Flooring contractors lay large concrete floors for halls, car parks and yards. Raking and levelling by hand is slow and leaves waves. They need a ride-on laser screed: one seated driver strikes off, levels and vibrates fresh concrete to a plane set by a rotating laser.

The buyer runs its own fleet. Its mechanics repair the machines in the yard with hand tools and a welding set, and want wearing parts they can change and spares from ordinary stock. The machine drives through the fresh concrete it is about to level, over reinforcement, and is hosed down daily. Sites have no mains supply. A shift lasts eight hours, with only short breaks. A dead machine must still be movable by hand, and it travels lashed to a lorry.

The contractor's laser plane lies 1.65 m above the finished floor. Its receivers and control panel run on 12 V DC. About 200 machines are needed a year.

| Need | Target or limit |
|---|---|
| Strip levelled in one pass | at least 2.2 m |
| Slab thickness | 50 to 250 mm |
| Surface against the laser plane | ±3 mm |
| Speed, levelling / travelling | 15 / 50 m/min |
| Ramp, travelling | 20 % |
| Step under any one wheel | 50 mm, all wheels still carrying |
| Sideways correction of the strip without steering | ±120 mm |
| Length / width / height, ready to work | 3.0 / 3.1 / 2.6 m |
| Mass, dry | 950 kg |
| Push of the heaped concrete | 1,500 N |
| Concrete clinging to the levelling gear | 60 kg |
| Driver | 100 kg; 1,000 N on seat or step, 500 N sideways on a handhold |
| Outside air | 5 to 40 °C |

---

## What the concrete and the driver ask

I expect about 1,070 kg dry. Driver, clinging concrete and about 50 kg of oil and fuel make 1,280 kg, or 12.6 kN on the ground.

- Levelling: 1.5 kN of heaped concrete plus 15 % rolling drag (1.9 kN) is 3.4 kN.
- Ramp: 12.6 × 0.196 plus 5 % drag is 3.1 kN.

The machine backs away from the finished floor, so the head follows every wheel and wipes out the ruts.

## Four choices that set the layout

| Choice | Taken | Rejected, and why |
|---|---|---|
| Reach | Head close ahead of the front axle | 6 m boom: 207 kg of head and concrete gives 1,240 kg·m; a 950 kg machine centred 1 m behind its axle resists with 950 |
| Running gear | Four wheels abreast in front, two behind | Two in front: up to 6.3 kN on each 80 mm tyre instead of 3.2 kN |
| Power | Petrol engine and hydraulics | Battery: 40 L/min at 9 MPa is 6 kW, or 48 kWh a shift; about 320 kg at 0.15 kWh/kg |
| Lift | Through-rod cylinder that also guides | Single rod: areas of 1,963 and 1,001 mm² give unequal speeds up and down, and its guided length shrinks as the head goes down |

Tyres are 680 mm across, which puts the axles at 340 mm. The front gearboxes reach down to 240 mm. A 500 mm tyre would sink them another 90 mm.

## Six wheels on three points

The rear axle rocks on one lengthwise pin, and each front pair on another. The frame therefore stands on three points. The rear pivot allows ±8°. Across a front pair's 444 mm that would be 62 mm, but when an inner front wheel climbs, the frame also rolls the other way, by half the rise over 864 mm, and only about 49 mm would be left. The stops of the two front pivots therefore open to ±9°, which gives 0.157 / (1/444 + 1/1,728) = 55 mm. The inner tyre then clears the deck by 7 mm; concrete caked on it can rub there, so a scraper, not in the model yet, must be added.

Each front pair shares a 40 mm shaft. If one wheel carried half the machine, 6.3 kN × 0.107 m over 6,283 mm³ gives 107 MPa; C45 yields at 305 or more. The usual 3.2 kN gives 54 MPa, reversed at each turn, against about 120 under a bearing's seat.

Each hub has a pin that the driver draws to free the wheel for pushing. On hard level ground that takes 0.6 kN, two or three people; in fresh concrete 1.7 kN, a hand winch. A freed wheel has no brake. The machine therefore carries two rubber chocks on its tail, each on a hand knob, to be wedged under one wheel of each front pair before the first pin is drawn. A plate above each rear wheel allows pushing on level ground only. On the ramp 2.5 kN pulls, and a chock with a 34° face needs a friction of 0.67 to stay put, which wet concrete may not give; there a winch must hold the machine before the first pin is drawn.

## Three cuts, each slightly lower

The auger's lowest point stands at 300 mm as drawn, the plough's edge at 297 and the vibrating sole at 296. The auger spreads the surplus, the plough strikes it off and the sole closes the surface. Plough and vibrating beam each have ±6 mm of setting.

At 150 rpm the auger sweeps 3.6 L × 150 = 540 L/min. A 5 mm surplus over 2.5 m at 15 m/min is 188 L/min, so it runs about one third full.

## Holding the head to the laser

Two columns, 1,300 mm apart, each follow their own receiver. The left foot pivots; the right foot's pin runs in a slot, because the pins move apart when the head tilts.

Each 35 mm rod takes half the push. At the foot pin's hole, 750 N × 0.278 m over about 1,400 mm³ gives 150 MPa. At the gland, on a 50 mm slab, it is 112 MPa.

A 50 mm rise under the front wheels tilts the frame 2.3°, which would tip the 155 mm sole by 6 mm. A short cylinder therefore pitches the whole carrier by ±5°.

The columns shift sideways on two 40 mm rods, 120 mm apart. On a 50 mm slab the push loads the lower rod with 1,500 × 844 / 120 = 10.6 kN, and the upper one with 9.1 kN the other way. Carried only at their ends, the rods would bow about 8 mm at the sleeves. Two supports at ±300 mm keep this under 0.5 mm and stay 10 mm clear of the sleeves at full shift.

## Force on each axis

| Axis | Needed | Rated / peak |
|---|---|---|
| Travel | 3.4 kN | (2 × 360 + 2 × 450) / 0.34 m = 4.8 kN / 6.5 kN |
| Steering | 2 × 3 kN × 0.7 × 0.109 m = 460 N·m | 900 / 1,250 N·m |
| Lift, each | whole head and rods, 233 kg: 2.3 kN | 7 / 14 kN |
| Pitch | 1,500 N × 0.755 m = 1,130 N·m | 1,500 / 2,300 N·m |
| Shift | bush friction 19.7 kN × 0.15 = 3.0 kN, plus 1.5 kN side push | 6 / 13 kN |
| Auger | 1,500 N × 0.085 m = 128 N·m | 180 / 220 N·m |

Spring brakes on the worm gearboxes hold 2 × 150 × 7.5 / 0.34 = 6.6 kN, against 2.5 kN on the ramp.

## Oil, heat and current

The 14 cm³ pump gives up to 45 L/min. Levelling at 15 m/min with auger and both lifts takes 40; full travel takes 39. I estimate 4.7 kW of heat while levelling. The cooler sheds 5.6 kW at 40 K, so the oil settles 34 K above the air.

Engine, pump, motors, gearboxes, valves, bearings, tyres, chocks, seat, laser set and the cylinders for steering, pitch and shift are bought; the lift cylinders are made. The alternator gives 50 A at 12 V against 36 A of loads. Stop buttons on armrest and console drop the valves and vibrators and cut the ignition.

## Made at 200 a year

This volume suits laser, press brake, saw and lathe, without casting tools.

| Pieces | Material | Process and what it asks |
|---|---|---|
| Frame, tanks, tubes | S235 | Laser, bend or saw, then weld; closed tubes need vents |
| Pivot lugs, hangers, clamps | S355 | Laser or saw; bores of foot lugs and rod supports finished after welding |
| Hood, seat box, console | DC01 | Laser and bend; open corners |
| Head beam, case plate | S355 | Laser; the beam is bent |
| Plough | Wear steel 450 HB | Laser, ground edge; stays flat |
| Wheel shafts, pivot pins | C45 | Turned; key seats milled |
| Lift and guide rods | Hardened shaft steel | Ground and chromed |
| Glands, pistons | Ductile iron | Turned from bar |
| Bushes | Phosphor bronze, acetal | Turned |
| Vibrating beam | Aluminium 6063-T6 | Extruded; about 5 t a year justifies a die |
| Manifolds, bell housing | Aluminium 6061-T6 | Manifolds milled and drilled, housing turned |
| Heat shield, cooler duct | Galvanised DX51D | Laser and bend |

## Hoses that follow the head

Six quick couplings stand at the deck's front corners: four on the left for auger and left column, two on the right for the right column. Free loops let the head lift and shift. Leads to the head run under the nose; those of the vibrators are clipped along the plough's bolts. Rubber trim lines the hose openings through deck and belly.

## Building and repairing it

Weld and coat the frame. Fit the oil tank, engine with pump, fuel tank, battery and valves. Then add the rear axle, front pairs, carrier, head, console, covers and hood.

Oil filter, sight glass and clean-out cover sit behind the right hatch. The hood opens 80°. Four welded loops are meant for the lashings; loops, welds and plates must still be worked out for braking at 0.8 g, which pulls with 8.8 kN. The plough is held to the head by eight M10 bolts, and each mast by one hand knob.

## Check against the brief

| Target | Verdict |
|---|---|
| Strip 2.2 m | Met: auger 2.34 m, plough 2.495 m |
| Slab 50 to 250 mm | Met: the sole travels from 34 below the base to 316 above it |
| ±3 mm | To be tested |
| 15 / 50 m/min | Met by flow: 40 of 45 L/min; travel 55 m/min. Levelling needs a grip of 3.4 / 12.6 = 0.27, to be tested |
| Ramp 20 % | Force met; grip to be tested |
| 50 mm step | Met: 55 mm under an inner front wheel, more under the others |
| ±120 mm sideways | Met: ±150 mm |
| 3.0 / 3.1 / 2.6 m | Met: 2.84 / 2.75 / 2.33 m at the worst pitch and lift |
| 950 kg dry | Missed: about 1,070 kg, to be weighed. Question to the buyer: can lorry and loading ramp take 120 kg more, or must frame, wheels, carrier and head all be made lighter? |
| 1,500 N push, 60 kg | Blade holds: 1,500 N × 178 mm over 10,400 mm³ is 26 MPa. Rods see 150 MPa, against about 340 in their core; fatigue at the pin hole's edge to be worked out, twist of the open head beam to be tested |
| Driver's loads | To be tested in the sheet under step, rail and seat. The step's arm sees 130 MPa with one arm carrying all, the rail 192 MPa with one leg carrying all, against 235 |
| 5 to 40 °C | To be tested; oil estimated at 74 °C in 40 °C air |
| Hosed down daily | Not shown: board box and tilt sensor are IP67, which proves dipping but not jets; all exposed electrics, also switch panel, joystick and vibrators, need a jet rating before release |
| Laser plane at 1.65 m | Met: receiver centres 1.65 m above the sole |
| Eight-hour shift | One refill needed: 7 kW at 0.35 kg/kWh burns 3.3 L/h, about 5 h a filling. Refuelling interval of the 18 L tank to be tested |

Weak spots still open:

- In a 250 mm slab the gearboxes wade 10 mm deep, and deeper in a heap. They need washing before the concrete sets. Can the buyer's crews do that, or must larger tyres lift them?
- The two wheels of a front pair turn together, so they scrub in bends. If trials show too much drag or wear, each shaft needs a differential.
- The vibrating beam's natural frequencies are estimated at 44 and 66 Hz, either side of the vibrators' 50 to 57 Hz. This must be measured before the die is ordered, and wall or lip changed if they come closer.
- The engine's carbon monoxide can kill in a closed hall. Can the buyer air every site, or must the engine change?

The model that follows isn't made lighter yet. The buyer's answers and the open points above hold up its release.

design.py (build123d, millimetres) builds the pieces and their assembly, and ends with product, the parts list, where each made piece names the folder of its shop programs. Its other words: bodies: what moves as one, the first standing still; joins: how the copies of a body hold; joints: a tree, each at 0 in the pose drawn; stops: copies that meet at the end of a range; loops: pins that close a linkage; couples: gears, screws, belts and cables; rolls: how it runs on the floor; cables: drawn only; order: each copy with the way it comes from, and how far; show: about six seconds of the product at work; along: threaded on before the wire is fixed; carries: the load of its use; yearly: how many are made in a year; spec: the ratings, loads, sizes and flows of such a product; drives: what moves each axis; tools: tool points with their payload; unit: two parts of one bought reducer or screw. Part 1 of 6:

FILE: design.py
"""Six-wheel ride-on laser concrete screed. x to the driver's right, y forward to the head, z up; the origin lies on the floor under the rear axle."""

import math
from contextlib import contextmanager
from functools import cache

from build123d import *


# ---------------------------------------------------------------- sizes: wheels and axles
TYRE_R, TYRE_W, KNOB_ROWS = 340, 80, 50
AXLE_Z, WHEELBASE = TYRE_R, 1260
REAR_WHEEL_X, BOGIE_X, BOGIE_HALF = 354, 432, 222
RIM_R, RIM_W, RIM_T, BEAD_D, TYRE_BORE = 272, 56, 6, 10, 266.5  # the tyre is stretched onto the rim
DISC_U, DISC_T, HUB_T, HUB_R = 8, 6, 10, 115  # u runs outward from a wheel's middle plane
HUB_U = DISC_U + DISC_T
FLANGE_U, HUB_END_U, SHOULDER_U, HUB_FLOAT = 6, 62, -44, 0.4
WHEEL_BOLT_R, WHEEL_BOLTS, PLUNGER_R, OPENING_PAIRS = 100, 8, 58, 6
DRIVE_HOLES = [(PLUNGER_R, 0), (0, PLUNGER_R), (-PLUNGER_R, 0), (0, -PLUNGER_R)]
SPINDLE_D, SHAFT_D, BOSS_D, CAP_T = 35, 40, 60, 8
FLANGE_SEAT_D, FLANGE_PRESS, FLANGE_R = 36, 0.05, 74  # the drive flange is pressed on over its key
KEY_L, KEY_U, WORM_KEY_L, SPROCKET_KEY_L, KEYWAY_DEPTH = 45, -19, 80, 36, 3.3
PLUNGER_D, PLUNGER_PIN, PLUNGER_THREAD, PLUNGER_SPIGOT, PLUNGER_COLLAR = 24, 16, 20, 32, 2.5
PIN_D, BUSH_D, BUSH_FLANGE, PIVOT_D, PIVOT_L = 30, 38, 3, 70, 100  # one size for the rocking pivots
LUG_T, STUD_LUG_T, ROCK, BOGIE_ROCK = 12, 20, 8, 9  # the frame rolls against a front pair, which therefore rocks further
HANGER_GAP = PIVOT_L / 2 + BUSH_FLANGE + 0.5
HANGER_FOOT = 28
STOP_HALF, BOGIE_STOP_HALF = ((PIVOT_D / 2 - HANGER_FOOT * math.cos(a)) / math.sin(a) for a in map(math.radians, (ROCK, BOGIE_ROCK)))  # the hangers' corners stop the rocking
KEEPER_HOLES, KEEPER_T = [(-18, 28), (18, 28)], 6
KINGPIN_X, STEER, ARM_SPLAY, ARM_L, STEER_ARM_Y, STEER_LUG_X = 245, 30, 11, 130, 110, 130
KINGPIN_D, KINGPIN_BUSH_D, KINGPIN_COLLAR, KINGPIN_FILLET = 40, 48, 49, 2
KNUCKLE_X, KNUCKLE_L, KNUCKLE_D, KNUCKLE_FLAT = 205, 100, 140, 65
ARM_HOLES = [(x, y) for x in (-28, 34) for y in (-18, 18)]
BEARING_D, BEARING_BORE, BEARING_W, BEARING_DEPTHS = 80, 50, 16, (14.75, 72)  # 6010
PILOT_RECESS, RING_GROOVE_Z, RING_GROOVE, HUB_SEAL = 8.5, 12, (83.5, 2.65), (72, 8)  # for the motor's pilot, a circlip DIN 472 and a shaft seal DIN 3760
STUD_COLLAR, EYE_W, EYE_D, EYE_OUTSIDE, STUD_SPIGOT = 18, 20, 20, 47, 24  # eyes to ISO 6982
EYE_UP = STUD_COLLAR + EYE_W / 2
ARM_Z = AXLE_Z + KNUCKLE_FLAT
LINK_Z = ARM_Z + STUD_LUG_T + EYE_UP
TIE_X, TIE_Y = KINGPIN_X + ARM_L * math.sin(math.radians(ARM_SPLAY)), -ARM_L * math.cos(math.radians(ARM_SPLAY))
ROD_END_L, ROD_END_THREAD, TIE_ROD_D = 52, 23, 25
AXLE_BEAM, PAD_T = 60, 10
BEAM_Z = LINK_Z + EYE_UP + STUD_LUG_T + AXLE_BEAM / 2
REAR_PIVOT_Z = BEAM_Z + AXLE_BEAM / 2 + PAD_T + PIVOT_D / 2
WORM_CENTRES, WORM_RATIO, GEARBOX_TOP, GEARBOX_FACE, YOKE_HALF, LEG_T = 90, 7.5, 145, 110, 75, 20
BRAKE_PORT = (0, 112, WORM_CENTRES + 62)
GEARBOX_HOLES = [(x, y) for x in (-48, 48) for y in (-35, 35)]
BOGIE_PIVOT_Z = AXLE_Z + GEARBOX_TOP + PAD_T + PIVOT_D / 2
SAE_PILOT, SAE_PILOT_L, SAE_BOLTS, MOTOR_FLANGE, MOTOR_SHAFT_D = 82.55, 6.35, 106.4, 16, 32  # SAE A two-bolt flange
SAE_HOLES = [(-SAE_BOLTS / 2, 0), (SAE_BOLTS / 2, 0)]
MOTOR_PORTS, MOTOR_PAD = (-38, -80), 60
UCFL_HOLES, UCFL_EAR, UCFL_HOLE_D, UCFL_BOLT = [(-72, 0), (72, 0)], 14, 16, 14  # UCFL208

# ---------------------------------------------------------------- sizes: frame
HALF, PLATE_T, SKIN_T = 455, 4, 2
INNER = HALF - PLATE_T
TAIL_Y, CORNER, CORNER_R, SEAM_Y = -337, 45, 32, -258
BELT_Z, SKIRT_Z, BELLY_Z, DECK_Z, FLOOR_Z, FLOOR_T = 908, 642, 320, 725, 750, 6
FLOOR_END_Y, DECK_START_Y, FRONT_Y, TREAD_END_Y = 300, 925, 1050, 1490
NOSE_Y, NOSE_W, NOSE_H, NOSE_HALF, NOSE_TOP = 1575, 150, 80, 550, 728
RAIL = 70
BEARER_YS, BEARER_H = (-150, 50), 40
BEARER_TOP = FLOOR_Z + BEARER_H
BELLY_LINE = [(296, FLOOR_Z - FLOOR_T), (428, BELLY_Z + PLATE_T), (880, BELLY_Z + PLATE_T), (935, DECK_Z - PLATE_T)]
BELLY_DRAINS, BELLY_DRAIN_D = [(x, y) for x in (-290, 0, 290) for y in (462, 846)], 30  # for wash water
HATCH_Y, HATCH_Z, HATCH_W, HATCH_H, HATCH_DEPTH = 642, 496, 454, 292, 22
HATCH_HOLES = [(y, z) for y in (-212, 0, 212) for z in (-131, 0, 131) if y or z]
DOOR_YS, DOOR_Z, DOOR_HOLES, DOOR_LATCH, DOOR_TONGUE = {-1: 905, 1: 688}, 812, [(-80, -29), (-80, 29)], 50, 18
STEP_YS, STEP_X, STEP_W, STEP_Z, STEP_T, STEP_LUG_T = (695, 870), 485, 125, 352, 8, 10
STEP_HOLES = [(385, 298), (425, 298)]
POST_T, BAND_Y, BAND_W = 6, 256, 54
BAND_HOLES, COWL_HOLES, TAB_YS, TAB_Z = [(y, z) for y in (273, 297) for z in (1049, 1187)], [(332, 935), (332, 1068), (332, 1168)], (815, 1020), 935
TREAD_HOLES = [(x, y) for x in (-350, 350) for y in (1080, 1460)]
COUPLINGS = [(-360, 1555), (-325, 1555), (-360, 1520), (-325, 1520), (360, 1555), (360, 1520)]
COUPLING_H, DUST_CAPS = 130, [(-475, 1558, 712), (-478, 1552, 628), (-478, 1515, 640)]
DECK_WAYS, DECK_WAY = [(-130, 1535), (35, 1535), (200, 1535)], (110, 50, 20)  # width, height and corner of each way for hoses
REAR_WAY, REAR_WAY_V, FRONT_WAYS, FRONT_WAY_V = (260, 150, 30), 260, {-375: (110, 130, 30), 0: (550, 130, 30), 375: (110, 130, 30)}, 305
LOOP_D, LOOP_R, LOOP_LEG, LOOP_LEAN, LOOP_NECK, LOOP_PLATE = 16, 26, 16, 35, 4, (82, 52, 8)
DECK_LOOP_AT, SIDE_LOOP_AT = (425, 1532), (-185, 842)
CHOCK_AT, CHOCK_W, CHOCK_HEEL, PIN_PLATE, PIN_PLATE_AT = (230, 800), 90, 12, (120, 60), (0, 780)  # chocks on the tail, plates above the rear wheels

# ---------------------------------------------------------------- sizes: hood, seat box, console
TOP_Z, SHOULDER_Z, HOOD_SLOPE = 1345, 1291, 18
HOOD_FRONT_Y, KNEE_Y, CROWN_Y, HOOD_TAIL_Z = 254, -20, -35, 1195
HOOD_OPEN, HINGE_X, HINGE_Y = 80, 281, TAIL_Y - 7
STRUT_PINS, STRUT_PAD_T, STRUT_X = [(-212, 812), (150, 1200)], 10, 436.5  # on the frame and in the hood, on the left
HINGE_HOLES = [(-28, 19), (0, 25), (28, 19)]
GRILLE_Y, GRILLE_Z, GRILLE_W, GRILLE_H = -6, 1027, 322, 230
GRILLE_HOLES = [(y, z) for y in (-152, -51, 51, 152) for z in (-106, -35, 35, 106) if abs(y) == 152 or abs(z) == 106]
HANDLE_AT, HANDLE_LEAN, HANDLE_PITCH = (208, 1075), 17, 128
LATCH_Y, LATCH_Z, LATCH_OUT, LATCH_REACH, LATCH_HOLES, CATCH_HOLES = 232, 860, 13, 88, (18, 36), (59, 71)
COWL_Y, COWL_FOOT_Y, COWL_TOP_Y, BOX_Z, PLINTH_Z = 312, 432, 399, 1072, 1110
ARMREST_X, ARMREST_Y, ARMREST_Z = 190, 510, 1200
SEAT_AT, SEAT_HOLES = (-105, 780), [(x, y) for x in (-170, 170) for y in (-150, 150)]
GRAB_X, GRAB_D, GRAB_WALL, GRAB_R, GRAB_FOOT_T = -420, 22, 2.5, 55, 8
GRAB_LINE, GRAB_HOLES = [(1010, PLINTH_Z + GRAB_FOOT_T), (1010, 1332), (570, 1376), (570, PLINTH_Z + GRAB_FOOT_T)], [(24, -16), (24, 16)]
JOYSTICK_AT, JOYSTICK_WAY, JOYSTICK_HOLES, STOP_AT = (250, 955), 52, [(x, y) for x in (-29, 29) for y in (-29, 29)], (330, 565)
CONSOLE_HALF, CONSOLE_LINE = 243, [(1357, 1340), (1512, 1413), (1570, 1383), (1584, 1348), (1545, 1239)]
SWITCHES_AT, SWITCHES_W, SWITCHES_HOLES, DESK_STOP_AT = (-143, 86), 164, [(x, y) for x in (-74, 74) for y in (-52, 52)], (-33, 65)
GRADE_AT, GRADE_W, GRADE_UP, CRADLE_HOLES = (125, 86), 196, 52, [(-55, 0), (55, 0)]
CONSOLE_HOLES, CONSOLE_PLATE_V, CONSOLE_WAY = [(x, y) for x in (-70, 70) for y in (-65, 65)], 108, (38, 32)
STALK_Y, STALK_D, STALK_WALL, STALK_R, STALK_FOOT_T, STALK_HOLES = 1612, 35, 3, 105, 8, [(x, y) for x in (-38, 38) for y in (-14, 40)]

# ---------------------------------------------------------------- sizes: power pack, all of it
ENGINE_Y, ENGINE_FOOT, MOUNT_X, MOUNT_H = 110, 130, 175, 30
CRANK_Z = BEARER_TOP + MOUNT_H + ENGINE_FOOT
BELL_L, BELL_R, BELL_FLANGE, BELL_BOLT_R = 118, 68, 12, 165.1 / 2  # SAE J609 flange
CRANK_SHAFT, PUMP_SHAFT = (25.4, 6.35), (19.05, 4.76)  # diameter and key: SAE J609 and SAE J744 19-1
COUPLING_D, HUB_L, JAW_GAP, COUPLING_SCREW, COUPLING_START = 65, 35, 20, 15, 20  # jaw coupling size 28
BELL_SIGHT, BELL_SIGHT_Z = 25, COUPLING_START + HUB_L + JAW_GAP / 2
OIL_TANK, OIL_TANK_AT = (460, 370, 270), (0, 665, BELLY_Z + PLATE_T + 6)
OIL_PORTS = {"leak": (-190, -130), "return": (150, -60), "relief": (125, -140)}
OIL_FILLER_AT, FILLER_D, FILLER_WALL, FILLER_L, FILLER_LEAN = (170, 23), 60, 3, 265, 45  # it ends behind the right service door
CLEAN_OUT_AT, SIGHT_AT, FILTER_AT, FILTER_HOLES, FILTER_PAD_T = (25, 160), (153, 215), (-120, 245), [(-48, 0), (48, 0)], 10  # on the right wall, behind the hatch
CLEAN_OUT_D, CLEAN_OUT_BORE, CLEAN_OUT_T, CLEAN_OUT_GAP, TANK_COVER_T = 190, 130, 12, 1.6, 6
SUCTION_AT, SUCTION_THREAD = (-125, 20), 33
OIL_FEET, OIL_FOOT_X = (-120, 120), 255
FUEL_TANK, FUEL_TANK_AT, FUEL_FOOT_X = (170, 420, 250), (-325, 20, BEARER_TOP + 6), 104
FUEL_FILLER_AT, FUEL_TAP_AT, FUEL_VENT_AT, SPILL_PIPE = (0, 90), (0, 180), (48, 165), (-45, 75, 8)  # all at the end away from the silencer
VENT_HIGH, FUEL_DRAIN_Y, GROMMET_HOLE = 30, 268, 25  # vent and spill hoses end in the open, under the floor
SHIELD_HOLES, SHIELD_ZS, SHIELD_T = [(-160, 165), (150, 165)], (35, 335), 1.5
TANK_T, TANK_BOSS_H = 2.5, 20
BATTERY, BATTERY_AT, BATTERY_ROD_Y = (130, 197, 200), (-355, 642), 111
COOLER_X, COOLER_HOLES, COOLER_FACE = 345, (-83, 83), 57
DUCT, DUCT_AT, DUCT_T, DUCT_HOLES = (352, 312, 45), (22, 193), 1.5, [(y, z) for y in (-135, 135) for z in (140, 310)]  # in the cooler's own y and z
MANIFOLD, MANIFOLD_XS, MANIFOLD_Y = (220, 100, 120), (-170, 170), 985
STATIONS, VALVE_ROW, SHOCK_ROW, MANIFOLD_HOLES = (-75, -25, 25, 75), 25, -13, [(-100, -25), (100, 5)]
WORK_PORTS, GALLERIES = (99, 63), (81, 45, 18)  # A and B; pressure, tank and load signal
BRAKE_VALVE_AT, BRAKE_VALVE_HOLES = (0, 952), [(-15, 0), (15, 0)]
FITTING_L, TEE_AT, TEE_BRANCH, SWIVEL_L, SWIVEL_AT, SWIVEL_IN = 38, 22, 32, 46, 30, 10
BOARD, BOARD_AT, BOARD_UP, BOARD_HOLES = (190, 120), (268, 190), 12, [(x, y) for x in (-89, 0, 89) for y in (-54, 54)]
BOARD_T, PLUG_Y = 1.6, 42
HOUSING, HOUSING_FLOOR, HOUSING_WALL = (260, 160, 87), 8, 4
HOUSING_LUGS, LID_HOLES = [(x, y) for x in (-105, 105) for y in (-92, 92)], [(x, y) for x in (-120, 120) for y in (-70, 70)]
ENTRY_XS, ENTRY_Z, ENTRY_RING, ENTRY_LEADS = (-65, 0, 65), 52, 8.5, ((4,) * 8, (4,) * 8, (5, 6, 8, 4, 4))  # three cable glands, and the leads through each

# ---------------------------------------------------------------- sizes: carrier and columns
CROSSBAR, CROSSBAR_Y, CROSSBAR_Z = 80, 1778, 880
PITCH_Z, PITCH_X, PITCH = CROSSBAR_Z - CROSSBAR / 2 - PIVOT_D / 2, 400, 5
PITCH_RAM_X, PITCH_RAM_Z, PITCH_RAM_YS = 150, 985, (1595, 1795)
END_PLATE_X, BAR_FLANGE_T = 783, 15
END_HOLES = [(1752, 895), (1802, 895), (1802, 797), (1746, 826)]
GUIDE_Y, GUIDE_ZS, GUIDE_D = 1882, (774, 894), 40
SLIDE_BUSH_D, SLIDE_BUSH_L, SLIDE_BUSH_IN, CIRCLIP_T, CIRCLIP_GROOVE = 48, 35, 5, 1.5, (49.2, 1.6)  # snap ring SB 48
SUPPORT_X, SUPPORT_T, SUPPORT_WALL, SUPPORT_SEAT = 300, 20, 14, GUIDE_D + 0.04  # just inside the sleeves' travel
SLEEVE_X, SLEEVE_D, SLEEVE_L, SHIFT, SHIFT_LUG_XS = 520, 65, 100, 150, (-270, 350)
COLUMN_BEAM, COLUMN_BEAM_Y, COLUMN_BEAM_Z, COLUMN_BEAM_HALF = (60, 120), 1950, 860, 775
CARRIER_TOP = CROSSBAR_Z + CROSSBAR / 2
SHIFT_Y = (CROSSBAR_Y + COLUMN_BEAM_Y) / 2
COLUMN_X, BARREL_D, BORE_D, LIFT_ROD_D = 650, 65, 50, 35
CLAMP_W, CLAMP_H, CLAMP_CROWN, CLAMP_GAP = 112, 30, 10, 5  # two split clamps hold each barrel
CLAMP_DEPTH = CLAMP_CROWN + BARREL_D / 2
COLUMN_Y = COLUMN_BEAM_Y + COLUMN_BEAM[0] / 2 + CLAMP_DEPTH
CLAMP_BOLT_XS, CLAMP_ZS, CRUSH_D = (-44, 44), (-35, 35), 15
COLUMN_HOLES = [(x, z) for x in CLAMP_BOLT_XS for z in CLAMP_ZS]
BARREL_Z, BARREL_L, GLAND_HEAD, GLAND_IN, GLAND_THREAD, GLAND_ENGAGED = 660, 632, 20, 36, 56, 16
PORT_ZS, VALVE_Z, PORT_BOSS_D, PORT_BOSS_H, PORT_SEAT, OIL_HOLE = (712, 1243), 1145, 19, 16, 2, 6
ROD_FOOT_Z, PISTON_Z, PISTON_L, ROD_TOP_Z, FOOT_PIN_Z, FOOT_PIN_D, FOOT_PIN_SINK = 553, 1170, 40, 1700, 575, 16, 22
ROD_PILOT, PILOT_PLAY = 3, 0.03  # each rod is centred in a recess of the piston
LOWER_ROD_L, UPPER_ROD_L = PISTON_Z + ROD_PILOT - ROD_FOOT_Z, ROD_TOP_Z - PISTON_Z - PISTON_L + ROD_PILOT
LIFT = (-330, 20)
STOP_TUBES = PISTON_Z + LIFT[0] - BARREL_Z - GLAND_IN, BARREL_Z + BARREL_L - GLAND_IN - PISTON_Z - PISTON_L - LIFT[1]  # they end the stroke
MAST, MAST_OUT, MAST_Z, MAST_L, MAST_ARM_T = 35, 160, 1618, 660, 8
RECEIVER_Z, RECEIVER_L, CLAMP_UP, CLAMP_T, CLAMP_HOLES = 1828, 240, 118, 5, [(-21, 0), (21, 0)]

# ---------------------------------------------------------------- sizes: head
HEAD_X, HEAD_L, HEAD_Y, HEAD_W, HEAD_TOP, HEAD_H = -1220, 2500, 1890, 210, 535, 60
FOOT_T, FOOT_HOLES = 8, [(x, y) for x in (-68, 68) for y in (-48, 48)]
AUGER_Y, AUGER_Z, AUGER_R, AUGER_TUBE, AUGER_PITCH, FLIGHTS, FLIGHT_T, FLIGHT_TURN = 1992, 385, 85, 60, 180, 13, 4, 359
AUGER_FROM, AUGER_TO = -1158, 1188
CASE_T, CASE_DEPTH = 8, 113
CASE_LINE = [(1852, 668), (1852, 365), (1872, 315), (2050, 315), (2092, 375), (2092, 550), (1962, 668)]
CASE_POSTS = [(1868, 652), (1868, 545), (1868, 420), (1884, 333), (2042, 333), (2076, 420), (2076, 542), (2000, 612)]
CASE_GASKET_T, CASE_GASKET_W, CASE_GASKET_GAP = 3, 8, 2.5  # the posts squeeze it to the gap
AUGER_MOTOR_AT, CHAIN_PITCH, TEETH, CHAIN_OUT = (1925, 603), 19.05, (14, 18), 39  # chain 12B-2
CHAIN_ROWS, SPROCKET_HUB, SPROCKET_HUB_D, SPROCKET_END = (-9.73, 9.73), 35, 64, 15.15  # from the chain's middle plane
MOTOR_SET, PLOUGH_SET, FLOAT_SET = (-1, 7), 6, 6  # how far each can be set down and up
HANGER_X, JACK_T, HANGER_HOLES, JACK_HOLES = 1201, 12, [(x, y) for x in (-62, -34) for y in (-70, 70)], [(-32, -25), (-32, 25)]
PLOUGH_T, PLOUGH_Z, PLOUGH_BOLT_Z = 5, AUGER_Z - AUGER_R - 3, 500  # the blade strikes off what the auger leaves
PLOUGH_BOLT_XS = [HEAD_X + 60 + 330 * k for k in range(8)]
ISOLATOR_L, ISOLATORS = 60, [(x, z) for x in (-875, -275, 325, 925) for z in (345, 435)]
FLOAT_Y = HEAD_Y + HEAD_W + PLOUGH_T + ISOLATOR_L
FLOAT_X, FLOAT_L, FLOAT_Z, FLOAT_W, FLOAT_H, FLOAT_T = -1350, 2750, PLOUGH_Z - 1, 155, 185, 10  # the sole rides just under the blade's cut
FLOAT_LIP, FLOAT_RAMP = 40, (24, 9)  # wall and lip keep the beam from resonating with its vibrators; the ramp leads the sole onto the concrete
VIBRATOR_XS, VIBRATOR_Z, VIBRATOR_OUT, VIBRATOR_HOLES = (-1065, 1115), 380, 52, [(x, z) for x in (-48, 48) for z in (-56, 56)]
TILT_SENSOR_AT, TILT_SENSOR_HOLES, TOP_CLIPS = (0, 1950), [(0, -28), (0, 28)], [(352, 1930), (352, 2060)]
LEVEL, LEVEL_VIAL, LEVEL_AT = (52, 8, 16), (9, 38), (HEAD_Y + 95, HEAD_TOP - 18)  # a spirit level on the right end shows the head's pitch

CLEAR = {4: 4.5, 5: 5.5, 6: 6.6, 8: 9, 10: 11, 12: 13.5, 14: 15.5, 16: 17.5}  # ISO 273; tapped holes are drawn at the thread's size
CLINCH_HOLE = 6.4  # for an M5 self-clinching nut
WELD_HOLE, ROUND_NUT_D, ROUND_NUT_HOLE = {5: 7, 6: 8, 8: 10.5}, 14, 14.25  # for weld nuts DIN 929 on plate, and round nuts M8 in tube
M8_DEPTH, M10_DEPTH, M12_DEPTH, M16_DEPTH, VENT_D = 15, 20, 22, 34, 4.5  # blind threads and the vents of closed sections
SIDES = {-1: "left", 1: "right"}
UP, DOWN, RIGHT, LEFT, AHEAD, BACK = (0, 0, 1), (0, 0, -1), (1, 0, 0), (-1, 0, 0), (0, 1, 0), (0, -1, 0)
CUT = Mode.SUBTRACT
ON_BASE = (Align.CENTER, Align.CENTER, Align.MIN)


# ---------------------------------------------------------------- sketch helpers
def level(z):
    """Sketches in x, y."""
    return Plane.XY.offset(z)


def side(x):
    """Sketches in y, z; extrusions go to +x."""
    return Plane.YZ.offset(x)


def across(y):
    """Sketches in x, z; extrusions go to -y."""
    return Plane.XZ.offset(-y)


def moved(spots, u=0, v=0):
    return [(a + u, b + v) for a, b in spots]


def ring(radius, count, start=0):
    return [(radius * math.cos(a), radius * math.sin(a)) for a in (math.radians(start + 360 * k / count) for k in range(count))]


def outline(points, plane=Plane.XY):
    """A polygon; a third number rounds that corner."""
    with BuildSketch() as s:
        Polygon(*[p[:2] for p in points], align=None)
        for p in points:
            if len(p) > 2:
                fillet(s.vertices().sort_by_distance((*p[:2], 0))[0], p[2])
    return plane * s.sketch


def oblong(w, h, r=0, at=(0, 0), plane=Plane.XY):
    return outline([(at[0] + a * w / 2, at[1] + b * h / 2, *([r] if r else [])) for a, b in ((-1, -1), (1, -1), (1, 1), (-1, 1))], plane)


def circles(d, spots=((0, 0),), plane=Plane.XY):
    return Sketch([plane * Pos(*p) * Face(Wire.make_circle(d / 2)) for p in spots])


def rectangles(w, h, spots, plane=Plane.XY):
    return Sketch([plane * Pos(*p) * Face.make_rect(w, h) for p in spots])


def hexagon(flats, plane=Plane.XY):
    return outline(ring(flats / math.sqrt(3), 6), plane)


def slot(length, width, at=(0, 0), plane=Plane.XY, turn=0):
    with BuildSketch() as s:
        SlotOverall(length, width, rotation=turn)
    return plane * Pos(*at) * s.sketch


def drop(r0, r1, length, plane=Plane.XY):
    """Two circles, at 0 and at length along x, and the tangents between them."""
    a = math.acos((r0 - r1) / length)
    (x0, y0), (x1, y1) = (r0 * math.cos(a), r0 * math.sin(a)), (length + r1 * math.cos(a), r1 * math.sin(a))
    with BuildSketch() as s:
        with BuildLine():
            ThreePointArc((x0, y0), (-r0, 0), (x0, -y0))
            Line((x0, -y0), (x1, -y1))
            ThreePointArc((x1, -y1), (length + r1, 0), (x1, y1))
            Line((x1, y1), (x0, y0))
        make_face()
    return plane * s.sketch


def profile(points):
    """The half section (r, z) of a turned piece; a third number chamfers that corner."""
    corners = []
    for before, p, after in zip([points[-1], *points], points, [*points[1:], points[0]]):
        here = Vector(*p[:2])
        corners += [tuple(here + (Vector(*q[:2]) - here).normalized() * p[2])[:2] for q in (before, after)] if len(p) > 2 else [p]
    return outline(corners, Plane.XZ)


def tube_section(w, h, wall, plane):
    """A cold-formed hollow section, with corners of twice the wall."""
    with BuildSketch() as s:
        RectangleRounded(w, h, 2 * wall)
        RectangleRounded(w - 2 * wall, h - 2 * wall, wall, mode=CUT)
    return plane * s.sketch


def vents(groups, rows, plane, length=16, pitch=10):
    """Groups of two columns of short slots."""
    return rectangles(length, 5, [(u + a * (length + 4) / 2, v + (k - (rows - 1) / 2) * pitch) for u, v in groups for a in (-1, 1) for k in range(rows)], plane)


def barred_vents(groups, rows, plane, pitch=8.5):
    """Groups of a column of short slots beside a long one."""
    short = rectangles(18, 4.5, [(u - 7, v + (k - (rows - 1) / 2) * pitch) for u, v in groups for k in range(rows)], plane)
    return Sketch([*short.faces(), *rectangles(8, (rows - 1) * pitch + 4.5, moved(groups, 12), plane).faces()])


def row(count, pitch, u=0, v=0):
    return [(u + (k - (count - 1) / 2) * pitch, v) for k in range(count)]


def rod_path(points, radius):
    """A centre line through points, with bends of one radius."""
    with BuildLine() as path:
        FilletPolyline(*points, radius=radius)
    return path.wire()


def set_back(corners, normal, backs):
    """A facet with each edge moved inward by its own amount."""
    count = len(corners)
    inward = [normal.cross(corners[(i + 1) % count] - corners[i]).normalized() for i in range(count)]
    straight = [inward[i - 1].dot(inward[i]) > 1 - 1e-9 for i in range(count)]
    backs = [max(backs[i], backs[i - 1] * straight[i], backs[(i + 1) % count] * straight[(i + 1) % count]) for i in range(count)]
    points = []
    for i, corner in enumerate(corners):
        m, n, c = inward[i - 1], inward[i], inward[i - 1].dot(inward[i])
        points.append(corner + n * backs[i] if straight[i] else corner + (m * (backs[i - 1] - c * backs[i]) + n * (backs[i] - c * backs[i - 1])) / (1 - c * c))
    return points


def folded(facets, t, r, out, gap=0.5):
    """Sheet metal. The facets are one face of the sheet with sharp corners, and the metal lies toward out from the first.
    Each further facet is bent, with inside radius r, from the first one that shares an edge with it; other shared edges are open corners."""
    facets = [[Vector(p) for p in f] for f in facets]
    edges = lambda f: list(zip(f, f[1:] + f[:1]))
    normal = lambda f: sum((a.cross(b) for a, b in edges(f)), Vector()).normalized()
    shared = lambda f, g: [(i, j) for i, (a, b) in enumerate(edges(f)) for j, (c, d) in enumerate(edges(g)) if min((a - d).length + (b - c).length, (a - c).length + (b - d).length) < 1e-3]
    if normal(facets[0]).dot(Vector(out)) < 0:
        facets[0].reverse()
    backs, bends = [[0] * len(f) for f in facets], []
    for k in range(1, len(facets)):
        parent, *others = [p for p in range(k) if shared(facets[p], facets[k])]
        i, j = shared(facets[parent], facets[k])[0]
        if (facets[parent][i] - facets[k][j]).length < 1e-3:
            facets[k].reverse()
            i, j = shared(facets[parent], facets[k])[0]
        (a, b), n, m = edges(facets[parent])[i], normal(facets[parent]), normal(facets[k])
        convex = n.cross(m).dot(b - a) > 0
        radius, angle = r if convex else r + t, n.get_angle(m)
        backs[parent][i] = backs[k][j] = radius * math.tan(math.radians(angle / 2))
        bends.append((parent, i, k, j, -radius if convex else radius, angle))
        for p in others:
            i, j = shared(facets[p], facets[k])[0]
            backs[p][i] = backs[k][j] = gap
    flats = [set_back(f, normal(f), b) for f, b in zip(facets, backs)]
    with BuildPart() as sheet:
        for f in flats:
            extrude(Face(Wire.make_polygon(f)), amount=t, dir=normal(f))
        for parent, i, k, j, radius, angle in bends:
            (a, b), (d, c), n = edges(flats[parent])[i], edges(flats[k])[j], normal(flats[parent])
            way = (b - a).normalized()
            a, b = a + way * max(0, (c - a).dot(way)), b + way * min(0, (d - b).dot(way))
            revolve(Face(Wire.make_polygon([a, b, b + n * t, a + n * t])), Axis(a + n * radius, way * (1 if radius < 0 else -1)), angle)
    return sheet.part


def strip(line, x0, x1):
    """The facets of a sheet from x0 to x1 whose section is a line of (y, z)."""
    return [[(x0, *a), (x1, *a), (x1, *b), (x0, *b)] for a, b in zip(line, line[1:])]


def upright(line, z0, z1):
    """The facets of a wall from z0 to z1 whose plan is a line of (x, y)."""
    return [[(*a, z0), (*b, z0), (*b, z1), (*a, z1)] for a, b in zip(line, line[1:])]


def tray(plan, z, rim, walls=None):
    """The facets of a plate at z with walls that reach to rim."""
    sides = upright([*plan, plan[0]], z, rim)
    return [[(*p, z) for p in plan], *(sides if walls is None else [sides[k] for k in walls])]


def corners_of(w, h, x=0, y=0):
    return moved([(-w / 2, -h / 2), (w / 2, -h / 2), (w / 2, h / 2), (-w / 2, h / 2)], x, y)


def slope_plane(a, b):
    """The plane of a sloping panel from a to b (y, z): sketches in x and along the slope."""
    return Plane((0, *a), RIGHT, Vector(RIGHT).cross(Vector(0, *b) - Vector(0, *a)))


# ---------------------------------------------------------------- frame; its panels are drawn where they stand
def tail_plan(x, y, end):
    """The line round the tail, from the left seam to the right one."""
    right = [(x - CORNER, y), (x, y + CORNER), (x, end)]
    return [(-a, b) for a, b in right[::-1]] + right


def side_plate(s):
    face = side(s * (HALF - PLATE_T / 2))
    nose_z, arch = NOSE_TOP - NOSE_H, [(225, 675), (15, 725), (-185, 692)]
    door = lambda spots: [(DOOR_YS[s] + s * y, DOOR_Z + z) for y, z in spots]
    with BuildPart() as p:
        with BuildSketch(face):
            with BuildLine():
                Polyline(arch[2], (-248, SKIRT_Z), (SEAM_Y, SKIRT_Z), (SEAM_Y, BELT_Z), (FRONT_Y, BELT_Z), (FRONT_Y, DECK_Z), (NOSE_Y, DECK_Z), (NOSE_Y, nose_z), (1000, nose_z), (912, BELLY_Z), (418, BELLY_Z), arch[0])
                ThreePointArc(*arch)
            make_face()
        extrude(amount=PLATE_T / 2, both=True)
        openings = [oblong(HATCH_W - 66, HATCH_H - 66, 15, (HATCH_Y, HATCH_Z), face), oblong(124, 104, 10, door([(0, 0)])[0], face), vents(row(6, 45, 0, 860), 6, face)]
        openings.append(vents(row(8, 45, 603, 872), 5, face) if s < 0 else vents(row(4, 45, 484, 778) + row(4, 45, 915, 778), 9, face))
        openings += [circles(WELD_HOLE[6], moved(HATCH_HOLES, HATCH_Y, HATCH_Z) + door(DOOR_HOLES), face), circles(WELD_HOLE[5], [(LATCH_Y, LATCH_Z + z) for z in LATCH_HOLES], face)]
        extrude([f for o in openings for f in o.faces()], amount=PLATE_T, both=True, mode=CUT)
    return p.part


def make_side_plate_left():
    return side_plate(-1)


def make_side_plate_right():
    return side_plate(1)


TAIL_NUTS = [(s * HINGE_X + x, BELT_Z - z) for s in SIDES for x, z in HINGE_HOLES]
CHOCK_NUTS = [(s * CHOCK_AT[0], CHOCK_AT[1]) for s in SIDES]


def make_tail_plate():
    walls = upright(tail_plan(INNER, TAIL_Y + PLATE_T, SEAM_Y), SKIRT_Z, BELT_Z)
    with BuildPart() as p:
        add(folded([walls[k] for k in (2, 1, 0, 3, 4)], PLATE_T, CORNER_R, BACK))
        with BuildSketch(across(TAIL_Y)):
            with BuildLine():
                arch = ThreePointArc((-290, SKIRT_Z), (0, SKIRT_Z + 36), (290, SKIRT_Z))
                Line(arch @ 1, arch @ 0)
            make_face()
        extrude(amount=-PLATE_T, mode=CUT)
        extrude(circles(WELD_HOLE[5], TAIL_NUTS, across(TAIL_Y)), amount=-PLATE_T, mode=CUT)
        extrude(circles(WELD_HOLE[8], CHOCK_NUTS, across(TAIL_Y)), amount=-PLATE_T, mode=CUT)
    return p.part


FUEL_DRAINS = [(FUEL_TANK_AT[0] + x, FUEL_DRAIN_Y) for x in (FUEL_VENT_AT[0], FUEL_FILLER_AT[0] + SPILL_PIPE[0])]


def make_floor():
    plan, top = tail_plan(INNER, TAIL_Y + PLATE_T, FLOOR_END_Y), level(FLOOR_Z)
    with BuildPart() as p:
        extrude(outline([plan[0], *[(*c, CORNER_R) for c in plan[1:-1]], plan[-1]], top), amount=-FLOOR_T)
        extrude(oblong(260, 90, 30, (0, -245), top), amount=-FLOOR_T, mode=CUT)  # cooling air
        extrude(oblong(260, 130, 30, (0, 195), top), amount=-FLOOR_T, mode=CUT)
        extrude(circles(GROMMET_HOLE, FUEL_DRAINS, top), amount=-FLOOR_T, mode=CUT)
        extrude(circles(5, moved(HOUSING_LUGS, *BOARD_AT), top), amount=-FLOOR_T, mode=CUT)
    return p.part


REAR_WALL, FRONT_WALL = slope_plane(*BELLY_LINE[1::-1]), slope_plane(*BELLY_LINE[2:]).offset(-PLATE_T)
BELLY_NUTS = moved([(x, y) for x in (-OIL_FOOT_X, OIL_FOOT_X) for y in OIL_FEET], *OIL_TANK_AT[:2])


def make_belly():
    back, floor, front = strip(BELLY_LINE, -INNER, INNER)
    with BuildPart() as p:
        add(folded([floor, back, front], PLATE_T, 5, DOWN))
        extrude(circles(WELD_HOLE[8], BELLY_NUTS, level(BELLY_Z)), amount=PLATE_T, mode=CUT)
        extrude(circles(BELLY_DRAIN_D, BELLY_DRAINS, level(BELLY_Z)), amount=PLATE_T, mode=CUT)
        extrude(circles(60, [OIL_TANK_AT[:2]], level(BELLY_Z)), amount=PLATE_T, mode=CUT)  # for the oil tank's drain plug
        extrude(circles(CLEAR[6], moved([(0, -BATTERY_ROD_Y), (0, BATTERY_ROD_Y)], *BATTERY_AT), level(BELLY_Z)), amount=PLATE_T, mode=CUT)
        extrude(oblong(*REAR_WAY, (0, REAR_WAY_V), REAR_WALL), amount=6, both=True, mode=CUT)
        for x, way in FRONT_WAYS.items():
            extrude(oblong(*way, (x, FRONT_WAY_V), FRONT_WALL), amount=6, both=True, mode=CUT)
    return p.part


def make_deck():
    top = level(DECK_Z)
    with BuildPart() as p:
        extrude(outline(corners_of(2 * INNER, NOSE_Y - DECK_START_Y, 0, (NOSE_Y + DECK_START_Y) / 2), top), amount=-PLATE_T)
        extrude(circles(WELD_HOLE[6], TREAD_HOLES, top), amount=-PLATE_T, mode=CUT)
        extrude(circles(CLEAR[8], [h for x in MANIFOLD_XS for h in moved(MANIFOLD_HOLES, x, MANIFOLD_Y)] + moved(BRAKE_VALVE_HOLES, *BRAKE_VALVE_AT), top), amount=-PLATE_T, mode=CUT)
        extrude(circles(CLEAR[16], COUPLINGS, top), amount=-PLATE_T, mode=CUT)
        for way in DECK_WAYS:
            extrude(oblong(*DECK_WAY, way, top), amount=-PLATE_T, mode=CUT)
    return p.part


def make_kick_plate():
    with BuildPart() as p:
        extrude(oblong(2 * INNER, BELT_Z - DECK_Z, 0, (0, (BELT_Z + DECK_Z) / 2), across(FRONT_Y)), amount=PLATE_T)
    return p.part


BEARER_HOLES = [-MOUNT_X, MOUNT_X, *[FUEL_TANK_AT[0] + s * FUEL_FOOT_X for s in SIDES], *[COOLER_X + x for x in COOLER_HOLES]]


def make_bearer():  # carries engine, fuel tank and cooler
    with BuildPart() as p:
        extrude(tube_section(60, BEARER_H, 4, Plane.YZ), amount=INNER, both=True)
        extrude(circles(ROUND_NUT_HOLE, [(x, 0) for x in BEARER_HOLES]), amount=BEARER_H, mode=CUT)
    return p.part


def make_deck_rail():
    with BuildPart() as p:
        extrude(tube_section(RAIL, RAIL, 4, Plane.XZ), amount=NOSE_Y - 1000)
    return p.part


NOSE_HOLES = moved(STALK_HOLES, 0, STALK_Y - NOSE_Y - NOSE_W / 2)


def make_nose_tube():
    with BuildPart() as p:
        extrude(tube_section(NOSE_W, NOSE_H, 4, Plane.YZ), amount=NOSE_HALF, both=True)
        extrude(circles(ROUND_NUT_HOLE, NOSE_HOLES), amount=NOSE_H, mode=CUT)
    return p.part


def make_nose_cap():
    with BuildPart() as p:
        extrude(oblong(NOSE_W - 4, NOSE_H - 4, 6), amount=PLATE_T)
        extrude(circles(VENT_D, [(0, 10 - NOSE_H / 2)]), amount=PLATE_T, mode=CUT)  # vent and drain
    return p.part


def hanger(points):
    """A lug for a pivot pin, with the keeper's two threads."""
    with BuildPart() as p:
        extrude(outline(points), amount=LUG_T / 2, both=True)
        extrude(circles(PIN_D + 0.2), amount=LUG_T, both=True, mode=CUT)
        extrude(circles(8, KEEPER_HOLES), amount=LUG_T, both=True, mode=CUT)
    return p.part


def make_axle_hanger():
    top = FLOOR_Z - FLOOR_T - REAR_PIVOT_Z
    return hanger([(-STOP_HALF, -HANGER_FOOT), (STOP_HALF, -HANGER_FOOT), (190, top - 15), (190, top), (-190, top), (-190, top - 15)])


BOGIE_HANGER_TOP, CHEEK_T = DECK_Z - PLATE_T - RAIL - BOGIE_PIVOT_Z, 10


def make_bogie_hanger():  # its inner edge stands flush with the rail's, for the cheek
    outer = INNER - BOGIE_X
    return hanger([(-BOGIE_STOP_HALF, -HANGER_FOOT), (BOGIE_STOP_HALF, -HANGER_FOOT), (BOGIE_STOP_HALF, 35, 10), (outer - 2, BOGIE_HANGER_TOP), (outer - RAIL, BOGIE_HANGER_TOP), (outer - RAIL, -10)])


def make_bogie_cheek():  # laps the rail and ties both hangers, which it braces against the wheels' pull
    half = [(75, -5, 10), (130, BOGIE_HANGER_TOP, 10), (130, BOGIE_HANGER_TOP + RAIL - 10, 10)]
    with BuildPart() as p:
        extrude(outline(half + [(-x, y, r) for x, y, r in half[::-1]]), amount=CHEEK_T)
    return p.part


def make_pitch_hanger():  # y points down, x forward
    top, front = PITCH_Z - NOSE_TOP, NOSE_Y + NOSE_W - CROSSBAR_Y
    return hanger([(34, -HANGER_FOOT, 25), (34, 45, 15), (front + 18, top + 65), (front, top + 65), (front, top), (front - 85, top), (front - 85, top - 15), (-22, -HANGER_FOOT, 25)])


def stud_lug(points):
    """A lug with the seat of an eye stud at its origin; the stud stands on its face at z = 0."""
    with BuildPart() as p:
        extrude(outline(points), amount=-STUD_LUG_T)
        extrude(circles(STUD_SPIGOT + 0.3), amount=-STUD_LUG_T, mode=CUT)
    return p.part


def make_pitch_post():  # it spans the nose tube and hooks over its front wall
    foot, front = NOSE_TOP - PITCH_RAM_Z, NOSE_Y + NOSE_W - PITCH_RAM_YS[0]
    return stud_lug([(-26, 26, 22), (-26, -60), (front - NOSE_W + 4, foot), (front, foot), (front, foot - 45), (front + 22, foot - 45), (front + 22, foot + 5), (26, 26, 22)])


def make_cover_post():
    with BuildPart() as p:
        extrude(oblong(86, 350, 5, (307, 1030), Plane.YZ), amount=POST_T / 2, both=True)
        extrude(circles(6, BAND_HOLES + COWL_HOLES, Plane.YZ), amount=POST_T, both=True, mode=CUT)
    return p.part


def make_cover_tab():
    with BuildPart() as p:
        extrude(oblong(36, 70, 5, (0, -20), Plane.YZ), amount=POST_T / 2, both=True)
        extrude(circles(6, plane=Plane.YZ), amount=POST_T, both=True, mode=CUT)
    return p.part


def make_lashing_loop():
    with BuildPart() as p:
        with BuildLine() as path:
            Line((-LOOP_R, 0, 0), (-LOOP_R, 0, LOOP_LEG))
            ThreePointArc((-LOOP_R, 0, LOOP_LEG), (0, 0, LOOP_LEG + LOOP_R), (LOOP_R, 0, LOOP_LEG))
            Line((LOOP_R, 0, LOOP_LEG), (LOOP_R, 0, 0))
        sweep(circles(LOOP_D, [(-LOOP_R, 0)]), path.wire())
    return p.part


SIDE_LOOP_LEG = 2 * LOOP_LEG


def make_side_loop():  # its legs lie on the plate along y, and its bow leans out to take a hook
    lean = Vector(AHEAD).rotate(Axis.X, LOOP_LEAN)
    with BuildPart() as p:
        with BuildLine() as path:
            leg = Line((-LOOP_R, -SIDE_LOOP_LEG, 0), (-LOOP_R, 0, 0))
            knee = TangentArc(leg @ 1, leg @ 1 + Vector(0, lean.Z, 1 - lean.Y) * LOOP_R, tangent=AHEAD)
            neck = Line(knee @ 1, knee @ 1 + lean * LOOP_NECK)
            mirror(about=Plane.YZ)
            TangentArc(neck @ 1, neck @ 1 + Vector(2 * LOOP_R, 0, 0), tangent=lean)
        sweep(circles(LOOP_D, [(-LOOP_R, 0)], across(-SIDE_LOOP_LEG)), path.wire())
    return p.part


def make_lashing_plate():
    with BuildPart() as p:
        extrude(oblong(*LOOP_PLATE[:2], 6), amount=LOOP_PLATE[2])
    return p.part


def make_step_lug():
    with BuildPart() as p:
        extrude(outline([(362, BELLY_Z), (362, 280, 8), (448, 280, 8), (448, BELLY_Z)], Plane.XZ), amount=STEP_LUG_T / 2, both=True)
        extrude(circles(10, STEP_HOLES, Plane.XZ), amount=STEP_T, both=True, mode=CUT)
    return p.part


def make_step_arm():
    tip = STEP_X + STEP_W - 10
    with BuildPart() as p:
        extrude(outline([(365, 281, 8), (500, 281, 30), (tip, STEP_Z - 18), (tip, STEP_Z), (STEP_X + 5, STEP_Z), (STEP_X - 15, 314, 10), (365, 314, 8)], Plane.XZ), amount=STEP_T / 2, both=True)
        extrude(circles(CLEAR[10], STEP_HOLES, Plane.XZ), amount=STEP_T, both=True, mode=CUT)
    return p.part


def make_step_tread():
    w, length, rim = STEP_W - 6, STEP_YS[1] - STEP_YS[0] + 30, 42
    notches = lambda span, plane: Sketch([f for u, _ in row(int(span // 20), 20) for f in outline([(u - 7.5, rim + 1), (u, rim - 12), (u + 7.5, rim + 1)], plane).faces()])
    with BuildPart() as p:
        add(folded(tray(corners_of(w, length), 3, rim, (0, 1, 2)), 3, 3, DOWN))
        extrude(notches(w - 6, Plane.XZ), amount=length, both=True, mode=CUT)  # teeth against slipping
        extrude(notches(length - 6, side(w / 2)), amount=3, mode=CUT)
        extrude(circles(22, [(x, y) for x in (-28, 24) for y in (-50, 0, 50)]), amount=3, mode=CUT)
    return p.part


def make_hatch_frame():
    with BuildPart() as p:
        extrude(oblong(HATCH_W, HATCH_H, 6), amount=3)
        extrude(oblong(HATCH_W - 76, HATCH_H - 76, 10), amount=3, mode=CUT)
        extrude(circles(CLEAR[6], HATCH_HOLES), amount=3, mode=CUT)
    return p.part


def make_hatch_pan():
    with BuildPart() as p:
        add(folded(tray(corners_of(HATCH_W - 54, HATCH_H - 54), HATCH_DEPTH - SKIN_T, 0), SKIN_T, 2, UP))
    return p.part


def make_service_door():
    with BuildPart() as p:
        extrude(oblong(184, 136, 6), amount=SKIN_T)
        extrude(circles(CLEAR[6], DOOR_HOLES), amount=SKIN_T, mode=CUT)
        extrude(circles(CLEAR[4], [(DOOR_LATCH, -26), (DOOR_LATCH, 26)]), amount=SKIN_T, mode=CUT)
        extrude(oblong(DOOR_TONGUE + 2, 16, 1, (DOOR_LATCH, 0)), amount=SKIN_T, mode=CUT)
    return p.part


def make_tread_plate():
    with BuildPart() as p:
        extrude(oblong(2 * HALF, TREAD_END_Y - FRONT_Y - 8, 5, (0, (TREAD_END_Y + FRONT_Y + 8) / 2)), amount=3)
        extrude(circles(CLEAR[6], TREAD_HOLES), amount=3, mode=CUT)
    return p.part


# ---------------------------------------------------------------- hood
HOOD_X, HOOD_Y, HOOD_Z = HALF - SKIN_T, TAIL_Y + SKIN_T, TOP_Z - SKIN_T  # inside faces
HOOD_FALL = math.tan(math.radians(HOOD_SLOPE))
eave = lambda y: (y, SHOULDER_Z + (y - KNEE_Y) * HOOD_FALL)
ROOF_LINE = [(HOOD_FRONT_Y, HOOD_Z), (CROWN_Y, HOOD_Z), (HOOD_Y + CORNER, HOOD_Z + (HOOD_Y + CORNER - CROWN_Y) * HOOD_FALL), (HOOD_Y, HOOD_TAIL_Z)]
HOOD_CORNER = [(HOOD_X, *eave(HOOD_Y + CORNER)), (HOOD_X - CORNER, *ROOF_LINE[3]), (HOOD_X - CORNER, *ROOF_LINE[2])]
HANDLE_HOLES = moved(ring(HANDLE_PITCH / 2, 2, 90 - HANDLE_LEAN), *HANDLE_AT)
HOOD_TAIL_NUTS = [(s * HINGE_X + x, BELT_Z + z) for s in SIDES for x, z in HINGE_HOLES]
HOOD_SIDE_NUTS = moved(GRILLE_HOLES, GRILLE_Y, GRILLE_Z) + [(LATCH_Y, LATCH_Z + z) for z in CATCH_HOLES]


def corner_plane(s):
    a, b, c = [Vector(s * x, y, z) for x, y, z in HOOD_CORNER]
    return Plane(a, b - a, (b - a).cross(c - a))


def make_hood_top():
    front, slope, back = strip(ROOF_LINE, CORNER - HOOD_X, HOOD_X - CORNER)
    with BuildPart() as p:
        add(folded([slope, front, back], SKIN_T, 3, UP))
        extrude(vents(row(8, 70, 0, 40), 5, slope_plane(ROOF_LINE[3], ROOF_LINE[2]), 27, 11), amount=3, both=True, mode=CUT)
    return p.part


def make_hood_tail():
    plan = tail_plan(HOOD_X, HOOD_Y, SEAM_Y)
    tops = [eave(y)[1] if y > HOOD_Y else HOOD_TAIL_Z for _, y in plan]
    walls = [[(*plan[k], BELT_Z), (*plan[k + 1], BELT_Z), (*plan[k + 1], tops[k + 1]), (*plan[k], tops[k])] for k in (2, 1, 0, 3, 4)]
    face = across(HOOD_Y)
    groups = [(s * x, z) for s in SIDES for xs, z in (((76, 146, 216), 1150), ((88, 160), 1081), ((37, 111), 1012)) for x in xs]
    with BuildPart() as p:
        add(folded(walls, SKIN_T, CORNER_R + 2, BACK))
        extrude(vents(groups, 6, face, 25, 11), amount=SKIN_T, mode=CUT)
        extrude(vents([(0, 1172), (0, 1058)], 2, face, 25, 11), amount=SKIN_T, mode=CUT)
        extrude(oblong(78, 84, 3, (0, 1115), face), amount=SKIN_T, mode=CUT)  # exhaust
        extrude(circles(CLINCH_HOLE, HOOD_TAIL_NUTS, face), amount=SKIN_T, mode=CUT)
    return p.part


def make_hood_side_right():
    low, high = lambda c: (HOOD_X, *c), lambda c: (HOOD_X - CORNER, *c)
    wall = [low(c) for c in ((SEAM_Y, BELT_Z), (HOOD_FRONT_Y, BELT_Z), (HOOD_FRONT_Y, SHOULDER_Z), eave(KNEE_Y), eave(SEAM_Y))]
    shoulders = [[wall[3], wall[2], high(ROOF_LINE[0]), high(ROOF_LINE[1])], [wall[4], wall[3], high(ROOF_LINE[1]), high(ROOF_LINE[2]), HOOD_CORNER[0]]]
    face = side(HOOD_X)
    with BuildPart() as p:
        add(folded([wall, *shoulders], SKIN_T, 3, RIGHT))
        for (a, b, c, *_), middle in zip(shoulders, (122, 108)):
            a, b, c = Vector(a), Vector(b), Vector(c)
            extrude(barred_vents(row(5, 41, middle, 36), 5, Plane(a, b - a, (b - a).cross(c - a))), amount=3, both=True, mode=CUT)
        extrude(oblong(GRILLE_W - 44, GRILLE_H - 38, 5, (GRILLE_Y, GRILLE_Z), face), amount=SKIN_T, mode=CUT)
        extrude(circles(CLINCH_HOLE, HOOD_SIDE_NUTS, face), amount=SKIN_T, mode=CUT)
        extrude(circles(CLEAR[6], HANDLE_HOLES, face), amount=SKIN_T, mode=CUT)
    return p.part


def make_hood_side_left():
    with BuildPart() as p:
        add(mirror(make_hood_side_right(), Plane.YZ, mode=Mode.PRIVATE))
    return p.part


def make_hood_corner():
    points = [corner_plane(1).to_local_coords(Vector(c)) for c in HOOD_CORNER]
    with BuildPart() as p:
        extrude(outline([(c.X, c.Y, 1) for c in points]), amount=SKIN_T / 2, both=True)
    return p.part


def make_strut_pad():
    with BuildPart() as p:
        extrude(circles(32), amount=STRUT_PAD_T)
        extrude(circles(8), amount=STRUT_PAD_T, mode=CUT)
    return p.part


def make_grille():
    with BuildPart() as p:
        extrude(oblong(GRILLE_W, GRILLE_H, 4), amount=SKIN_T)
        extrude(barred_vents([g for z in (-65, 0, 65) for g in row(6, 46, 0, z)], 7, Plane.XY), amount=SKIN_T, mode=CUT)
        extrude(circles(CLEAR[5], GRILLE_HOLES), amount=SKIN_T, mode=CUT)
    return p.part


# ---------------------------------------------------------------- band, seat box, rail and console
COWL_Z, COWL_X = TOP_Z - PLATE_T, INNER - CORNER
COWL_KNEE_Y = COWL_TOP_Y + (COWL_FOOT_Y - COWL_TOP_Y) * (COWL_Z - SHOULDER_Z) / (COWL_Z - BOX_Z + SKIN_T)
BOX_FRONT, BOX_TOP = FRONT_Y - SKIN_T, BOX_Z - SKIN_T  # inside faces
BOX_HOLES = COWL_HOLES + [(y, TAB_Z) for y in TAB_YS]


def make_band():
    right = [(COWL_X, COWL_Z), (INNER, SHOULDER_Z), (INNER, BELT_Z)]
    line = [(-x, z) for x, z in right[::-1]] + right
    facets = [[(a[0], BAND_Y, a[1]), (b[0], BAND_Y, b[1]), (b[0], BAND_Y + BAND_W, b[1]), (a[0], BAND_Y + BAND_W, a[1])] for a, b in zip(line, line[1:])]
    with BuildPart() as p:
        add(folded([facets[k] for k in (2, 1, 0, 3, 4)], PLATE_T, 5, UP))
        extrude(circles(CLEAR[6], BAND_HOLES, Plane.YZ), amount=HALF, both=True, mode=CUT)
    return p.part

def box_side(s, top):
    wall = [(COWL_Y, SHOULDER_Z), (COWL_Y, BELT_Z), (BOX_FRONT, BELT_Z), *top, (COWL_FOOT_Y, BOX_TOP), (COWL_KNEE_Y, SHOULDER_Z)]
    shoulder = [(s * INNER, *wall[0]), (s * INNER, *wall[-1]), (s * COWL_X, COWL_TOP_Y, COWL_Z), (s * COWL_X, COWL_Y, COWL_Z)]
    with BuildPart() as p:
        add(folded([[(s * INNER, *c) for c in wall], shoulder], SKIN_T, 3, (s, 0, 0)))
        extrude(circles(CLEAR[6], BOX_HOLES, Plane.YZ), amount=s * HALF, mode=CUT)
        if s < 0:
            extrude(vents(row(8, 45, 603, 986), 13, Plane.YZ), amount=-HALF, mode=CUT)
    return p.part


def make_box_side_left():
    return box_side(-1, [(BOX_FRONT, BOX_TOP)])


def make_box_side_right():
    return box_side(1, [(BOX_FRONT, ARMREST_Z - SKIN_T), (ARMREST_Y, ARMREST_Z - SKIN_T), (ARMREST_Y, BOX_TOP)])


def make_box_top():
    front, top = strip([(BOX_FRONT, BELT_Z), (BOX_FRONT, BOX_TOP), (COWL_FOOT_Y, BOX_TOP)], -INNER, INNER)
    right = [(INNER, COWL_FOOT_Y, BOX_TOP), (INNER, COWL_KNEE_Y, SHOULDER_Z), (COWL_X, COWL_TOP_Y, COWL_Z)]
    back = right + [(-x, y, z) for x, y, z in right[::-1]]
    roof = strip([(COWL_TOP_Y, COWL_Z), (COWL_Y, COWL_Z)], -COWL_X, COWL_X)
    with BuildPart() as p:
        add(folded([top, front, back, *roof], SKIN_T, 3, UP))
        extrude(oblong(500, 440, 20, (SEAT_AT[0], SEAT_AT[1] - 10), level(BOX_TOP)), amount=SKIN_T, mode=CUT)  # way to the seat's bolts
        extrude(oblong(200, 480, 20, (315, 770), level(BOX_TOP)), amount=SKIN_T, mode=CUT)  # way into the armrest
    return p.part


def make_armrest():
    top = level(ARMREST_Z)
    plan = [(ARMREST_X, ARMREST_Y), (INNER, ARMREST_Y), (INNER, BOX_FRONT), (ARMREST_X, BOX_FRONT)]
    with BuildPart() as p:
        add(folded(tray(plan, ARMREST_Z - SKIN_T, BOX_Z, (0, 2, 3)), SKIN_T, 3, UP))
        extrude(circles(JOYSTICK_WAY, [JOYSTICK_AT], top), amount=-SKIN_T, mode=CUT)
        extrude(circles(CLEAR[5], moved(JOYSTICK_HOLES, *JOYSTICK_AT), top), amount=-SKIN_T, mode=CUT)
        extrude(circles(22.5, [STOP_AT], top), amount=-SKIN_T, mode=CUT)  # IEC 60947 panel hole
    return p.part


def make_joystick_pad():  # stiffens the armrest
    with BuildPart() as p:
        extrude(oblong(104, 160, 8), amount=-5)
        extrude(circles(JOYSTICK_WAY), amount=-5, mode=CUT)
        extrude(circles(5, JOYSTICK_HOLES), amount=-5, mode=CUT)
    return p.part


def make_plinth():
    top = level(PLINTH_Z)
    plan = [(1 - INNER, COWL_FOOT_Y + 10), (ARMREST_X - 15, COWL_FOOT_Y + 10), (ARMREST_X - 15, BOX_FRONT - 6), (1 - INNER, BOX_FRONT - 6)]
    with BuildPart() as p:
        add(folded(tray(plan, PLINTH_Z - 3, BOX_Z), 3, 3, UP))
        extrude(circles(CLEAR[8], moved(SEAT_HOLES, *SEAT_AT), top), amount=-3, mode=CUT)
        extrude(circles(GROMMET_HOLE, [SEAT_AT], top), amount=-3, mode=CUT)  # for the seat switch's lead
        extrude(circles(CLEAR[8], [h for y, _ in (GRAB_LINE[0], GRAB_LINE[-1]) for h in moved(GRAB_HOLES, GRAB_X, y)], top), amount=-3, mode=CUT)
    return p.part


def bent_tube(line, d, wall, radius):
    """A tube along a line of (y, z) that starts upright."""
    with BuildPart() as p:
        with BuildSketch(Plane((0, *line[0]))):
            Circle(d / 2)
            Circle(d / 2 - wall, mode=CUT)
        sweep(path=rod_path([(0, *c) for c in line], radius))
    return p.part


def make_grab_rail():
    return bent_tube(GRAB_LINE, GRAB_D, GRAB_WALL, GRAB_R)


def make_grab_foot():
    with BuildPart() as p:
        extrude(oblong(64, 56, 8, (12, 0)), amount=GRAB_FOOT_T)
        extrude(circles(CLEAR[8], GRAB_HOLES), amount=GRAB_FOOT_T, mode=CUT)
        extrude(circles(CLEAR[8]), amount=GRAB_FOOT_T, mode=CUT)  # vent
    return p.part


def make_grab_pad():  # under the plinth
    with BuildPart() as p:
        extrude(oblong(110, 56, 8, (33, 0)), amount=-GRAB_FOOT_T)
        extrude(circles(8, GRAB_HOLES), amount=-GRAB_FOOT_T, mode=CUT)
    return p.part


DESK = slope_plane(*CONSOLE_LINE[:2]).offset(SKIN_T)
UNDERSIDE = slope_plane(CONSOLE_LINE[-1], CONSOLE_LINE[0]).offset(SKIN_T)
DESK_NUTS = moved(SWITCHES_HOLES, *SWITCHES_AT) + moved(CRADLE_HOLES, *GRADE_AT)
STALK_END = UNDERSIDE.from_local_coords((0, 150, 5 + STALK_D / 2))
STALK_LINE = [(STALK_Y, NOSE_TOP + STALK_FOOT_T), (STALK_Y, STALK_END.Z + (STALK_Y - STALK_END.Y) * UNDERSIDE.y_dir.Z / UNDERSIDE.y_dir.Y), (STALK_END.Y, STALK_END.Z)]
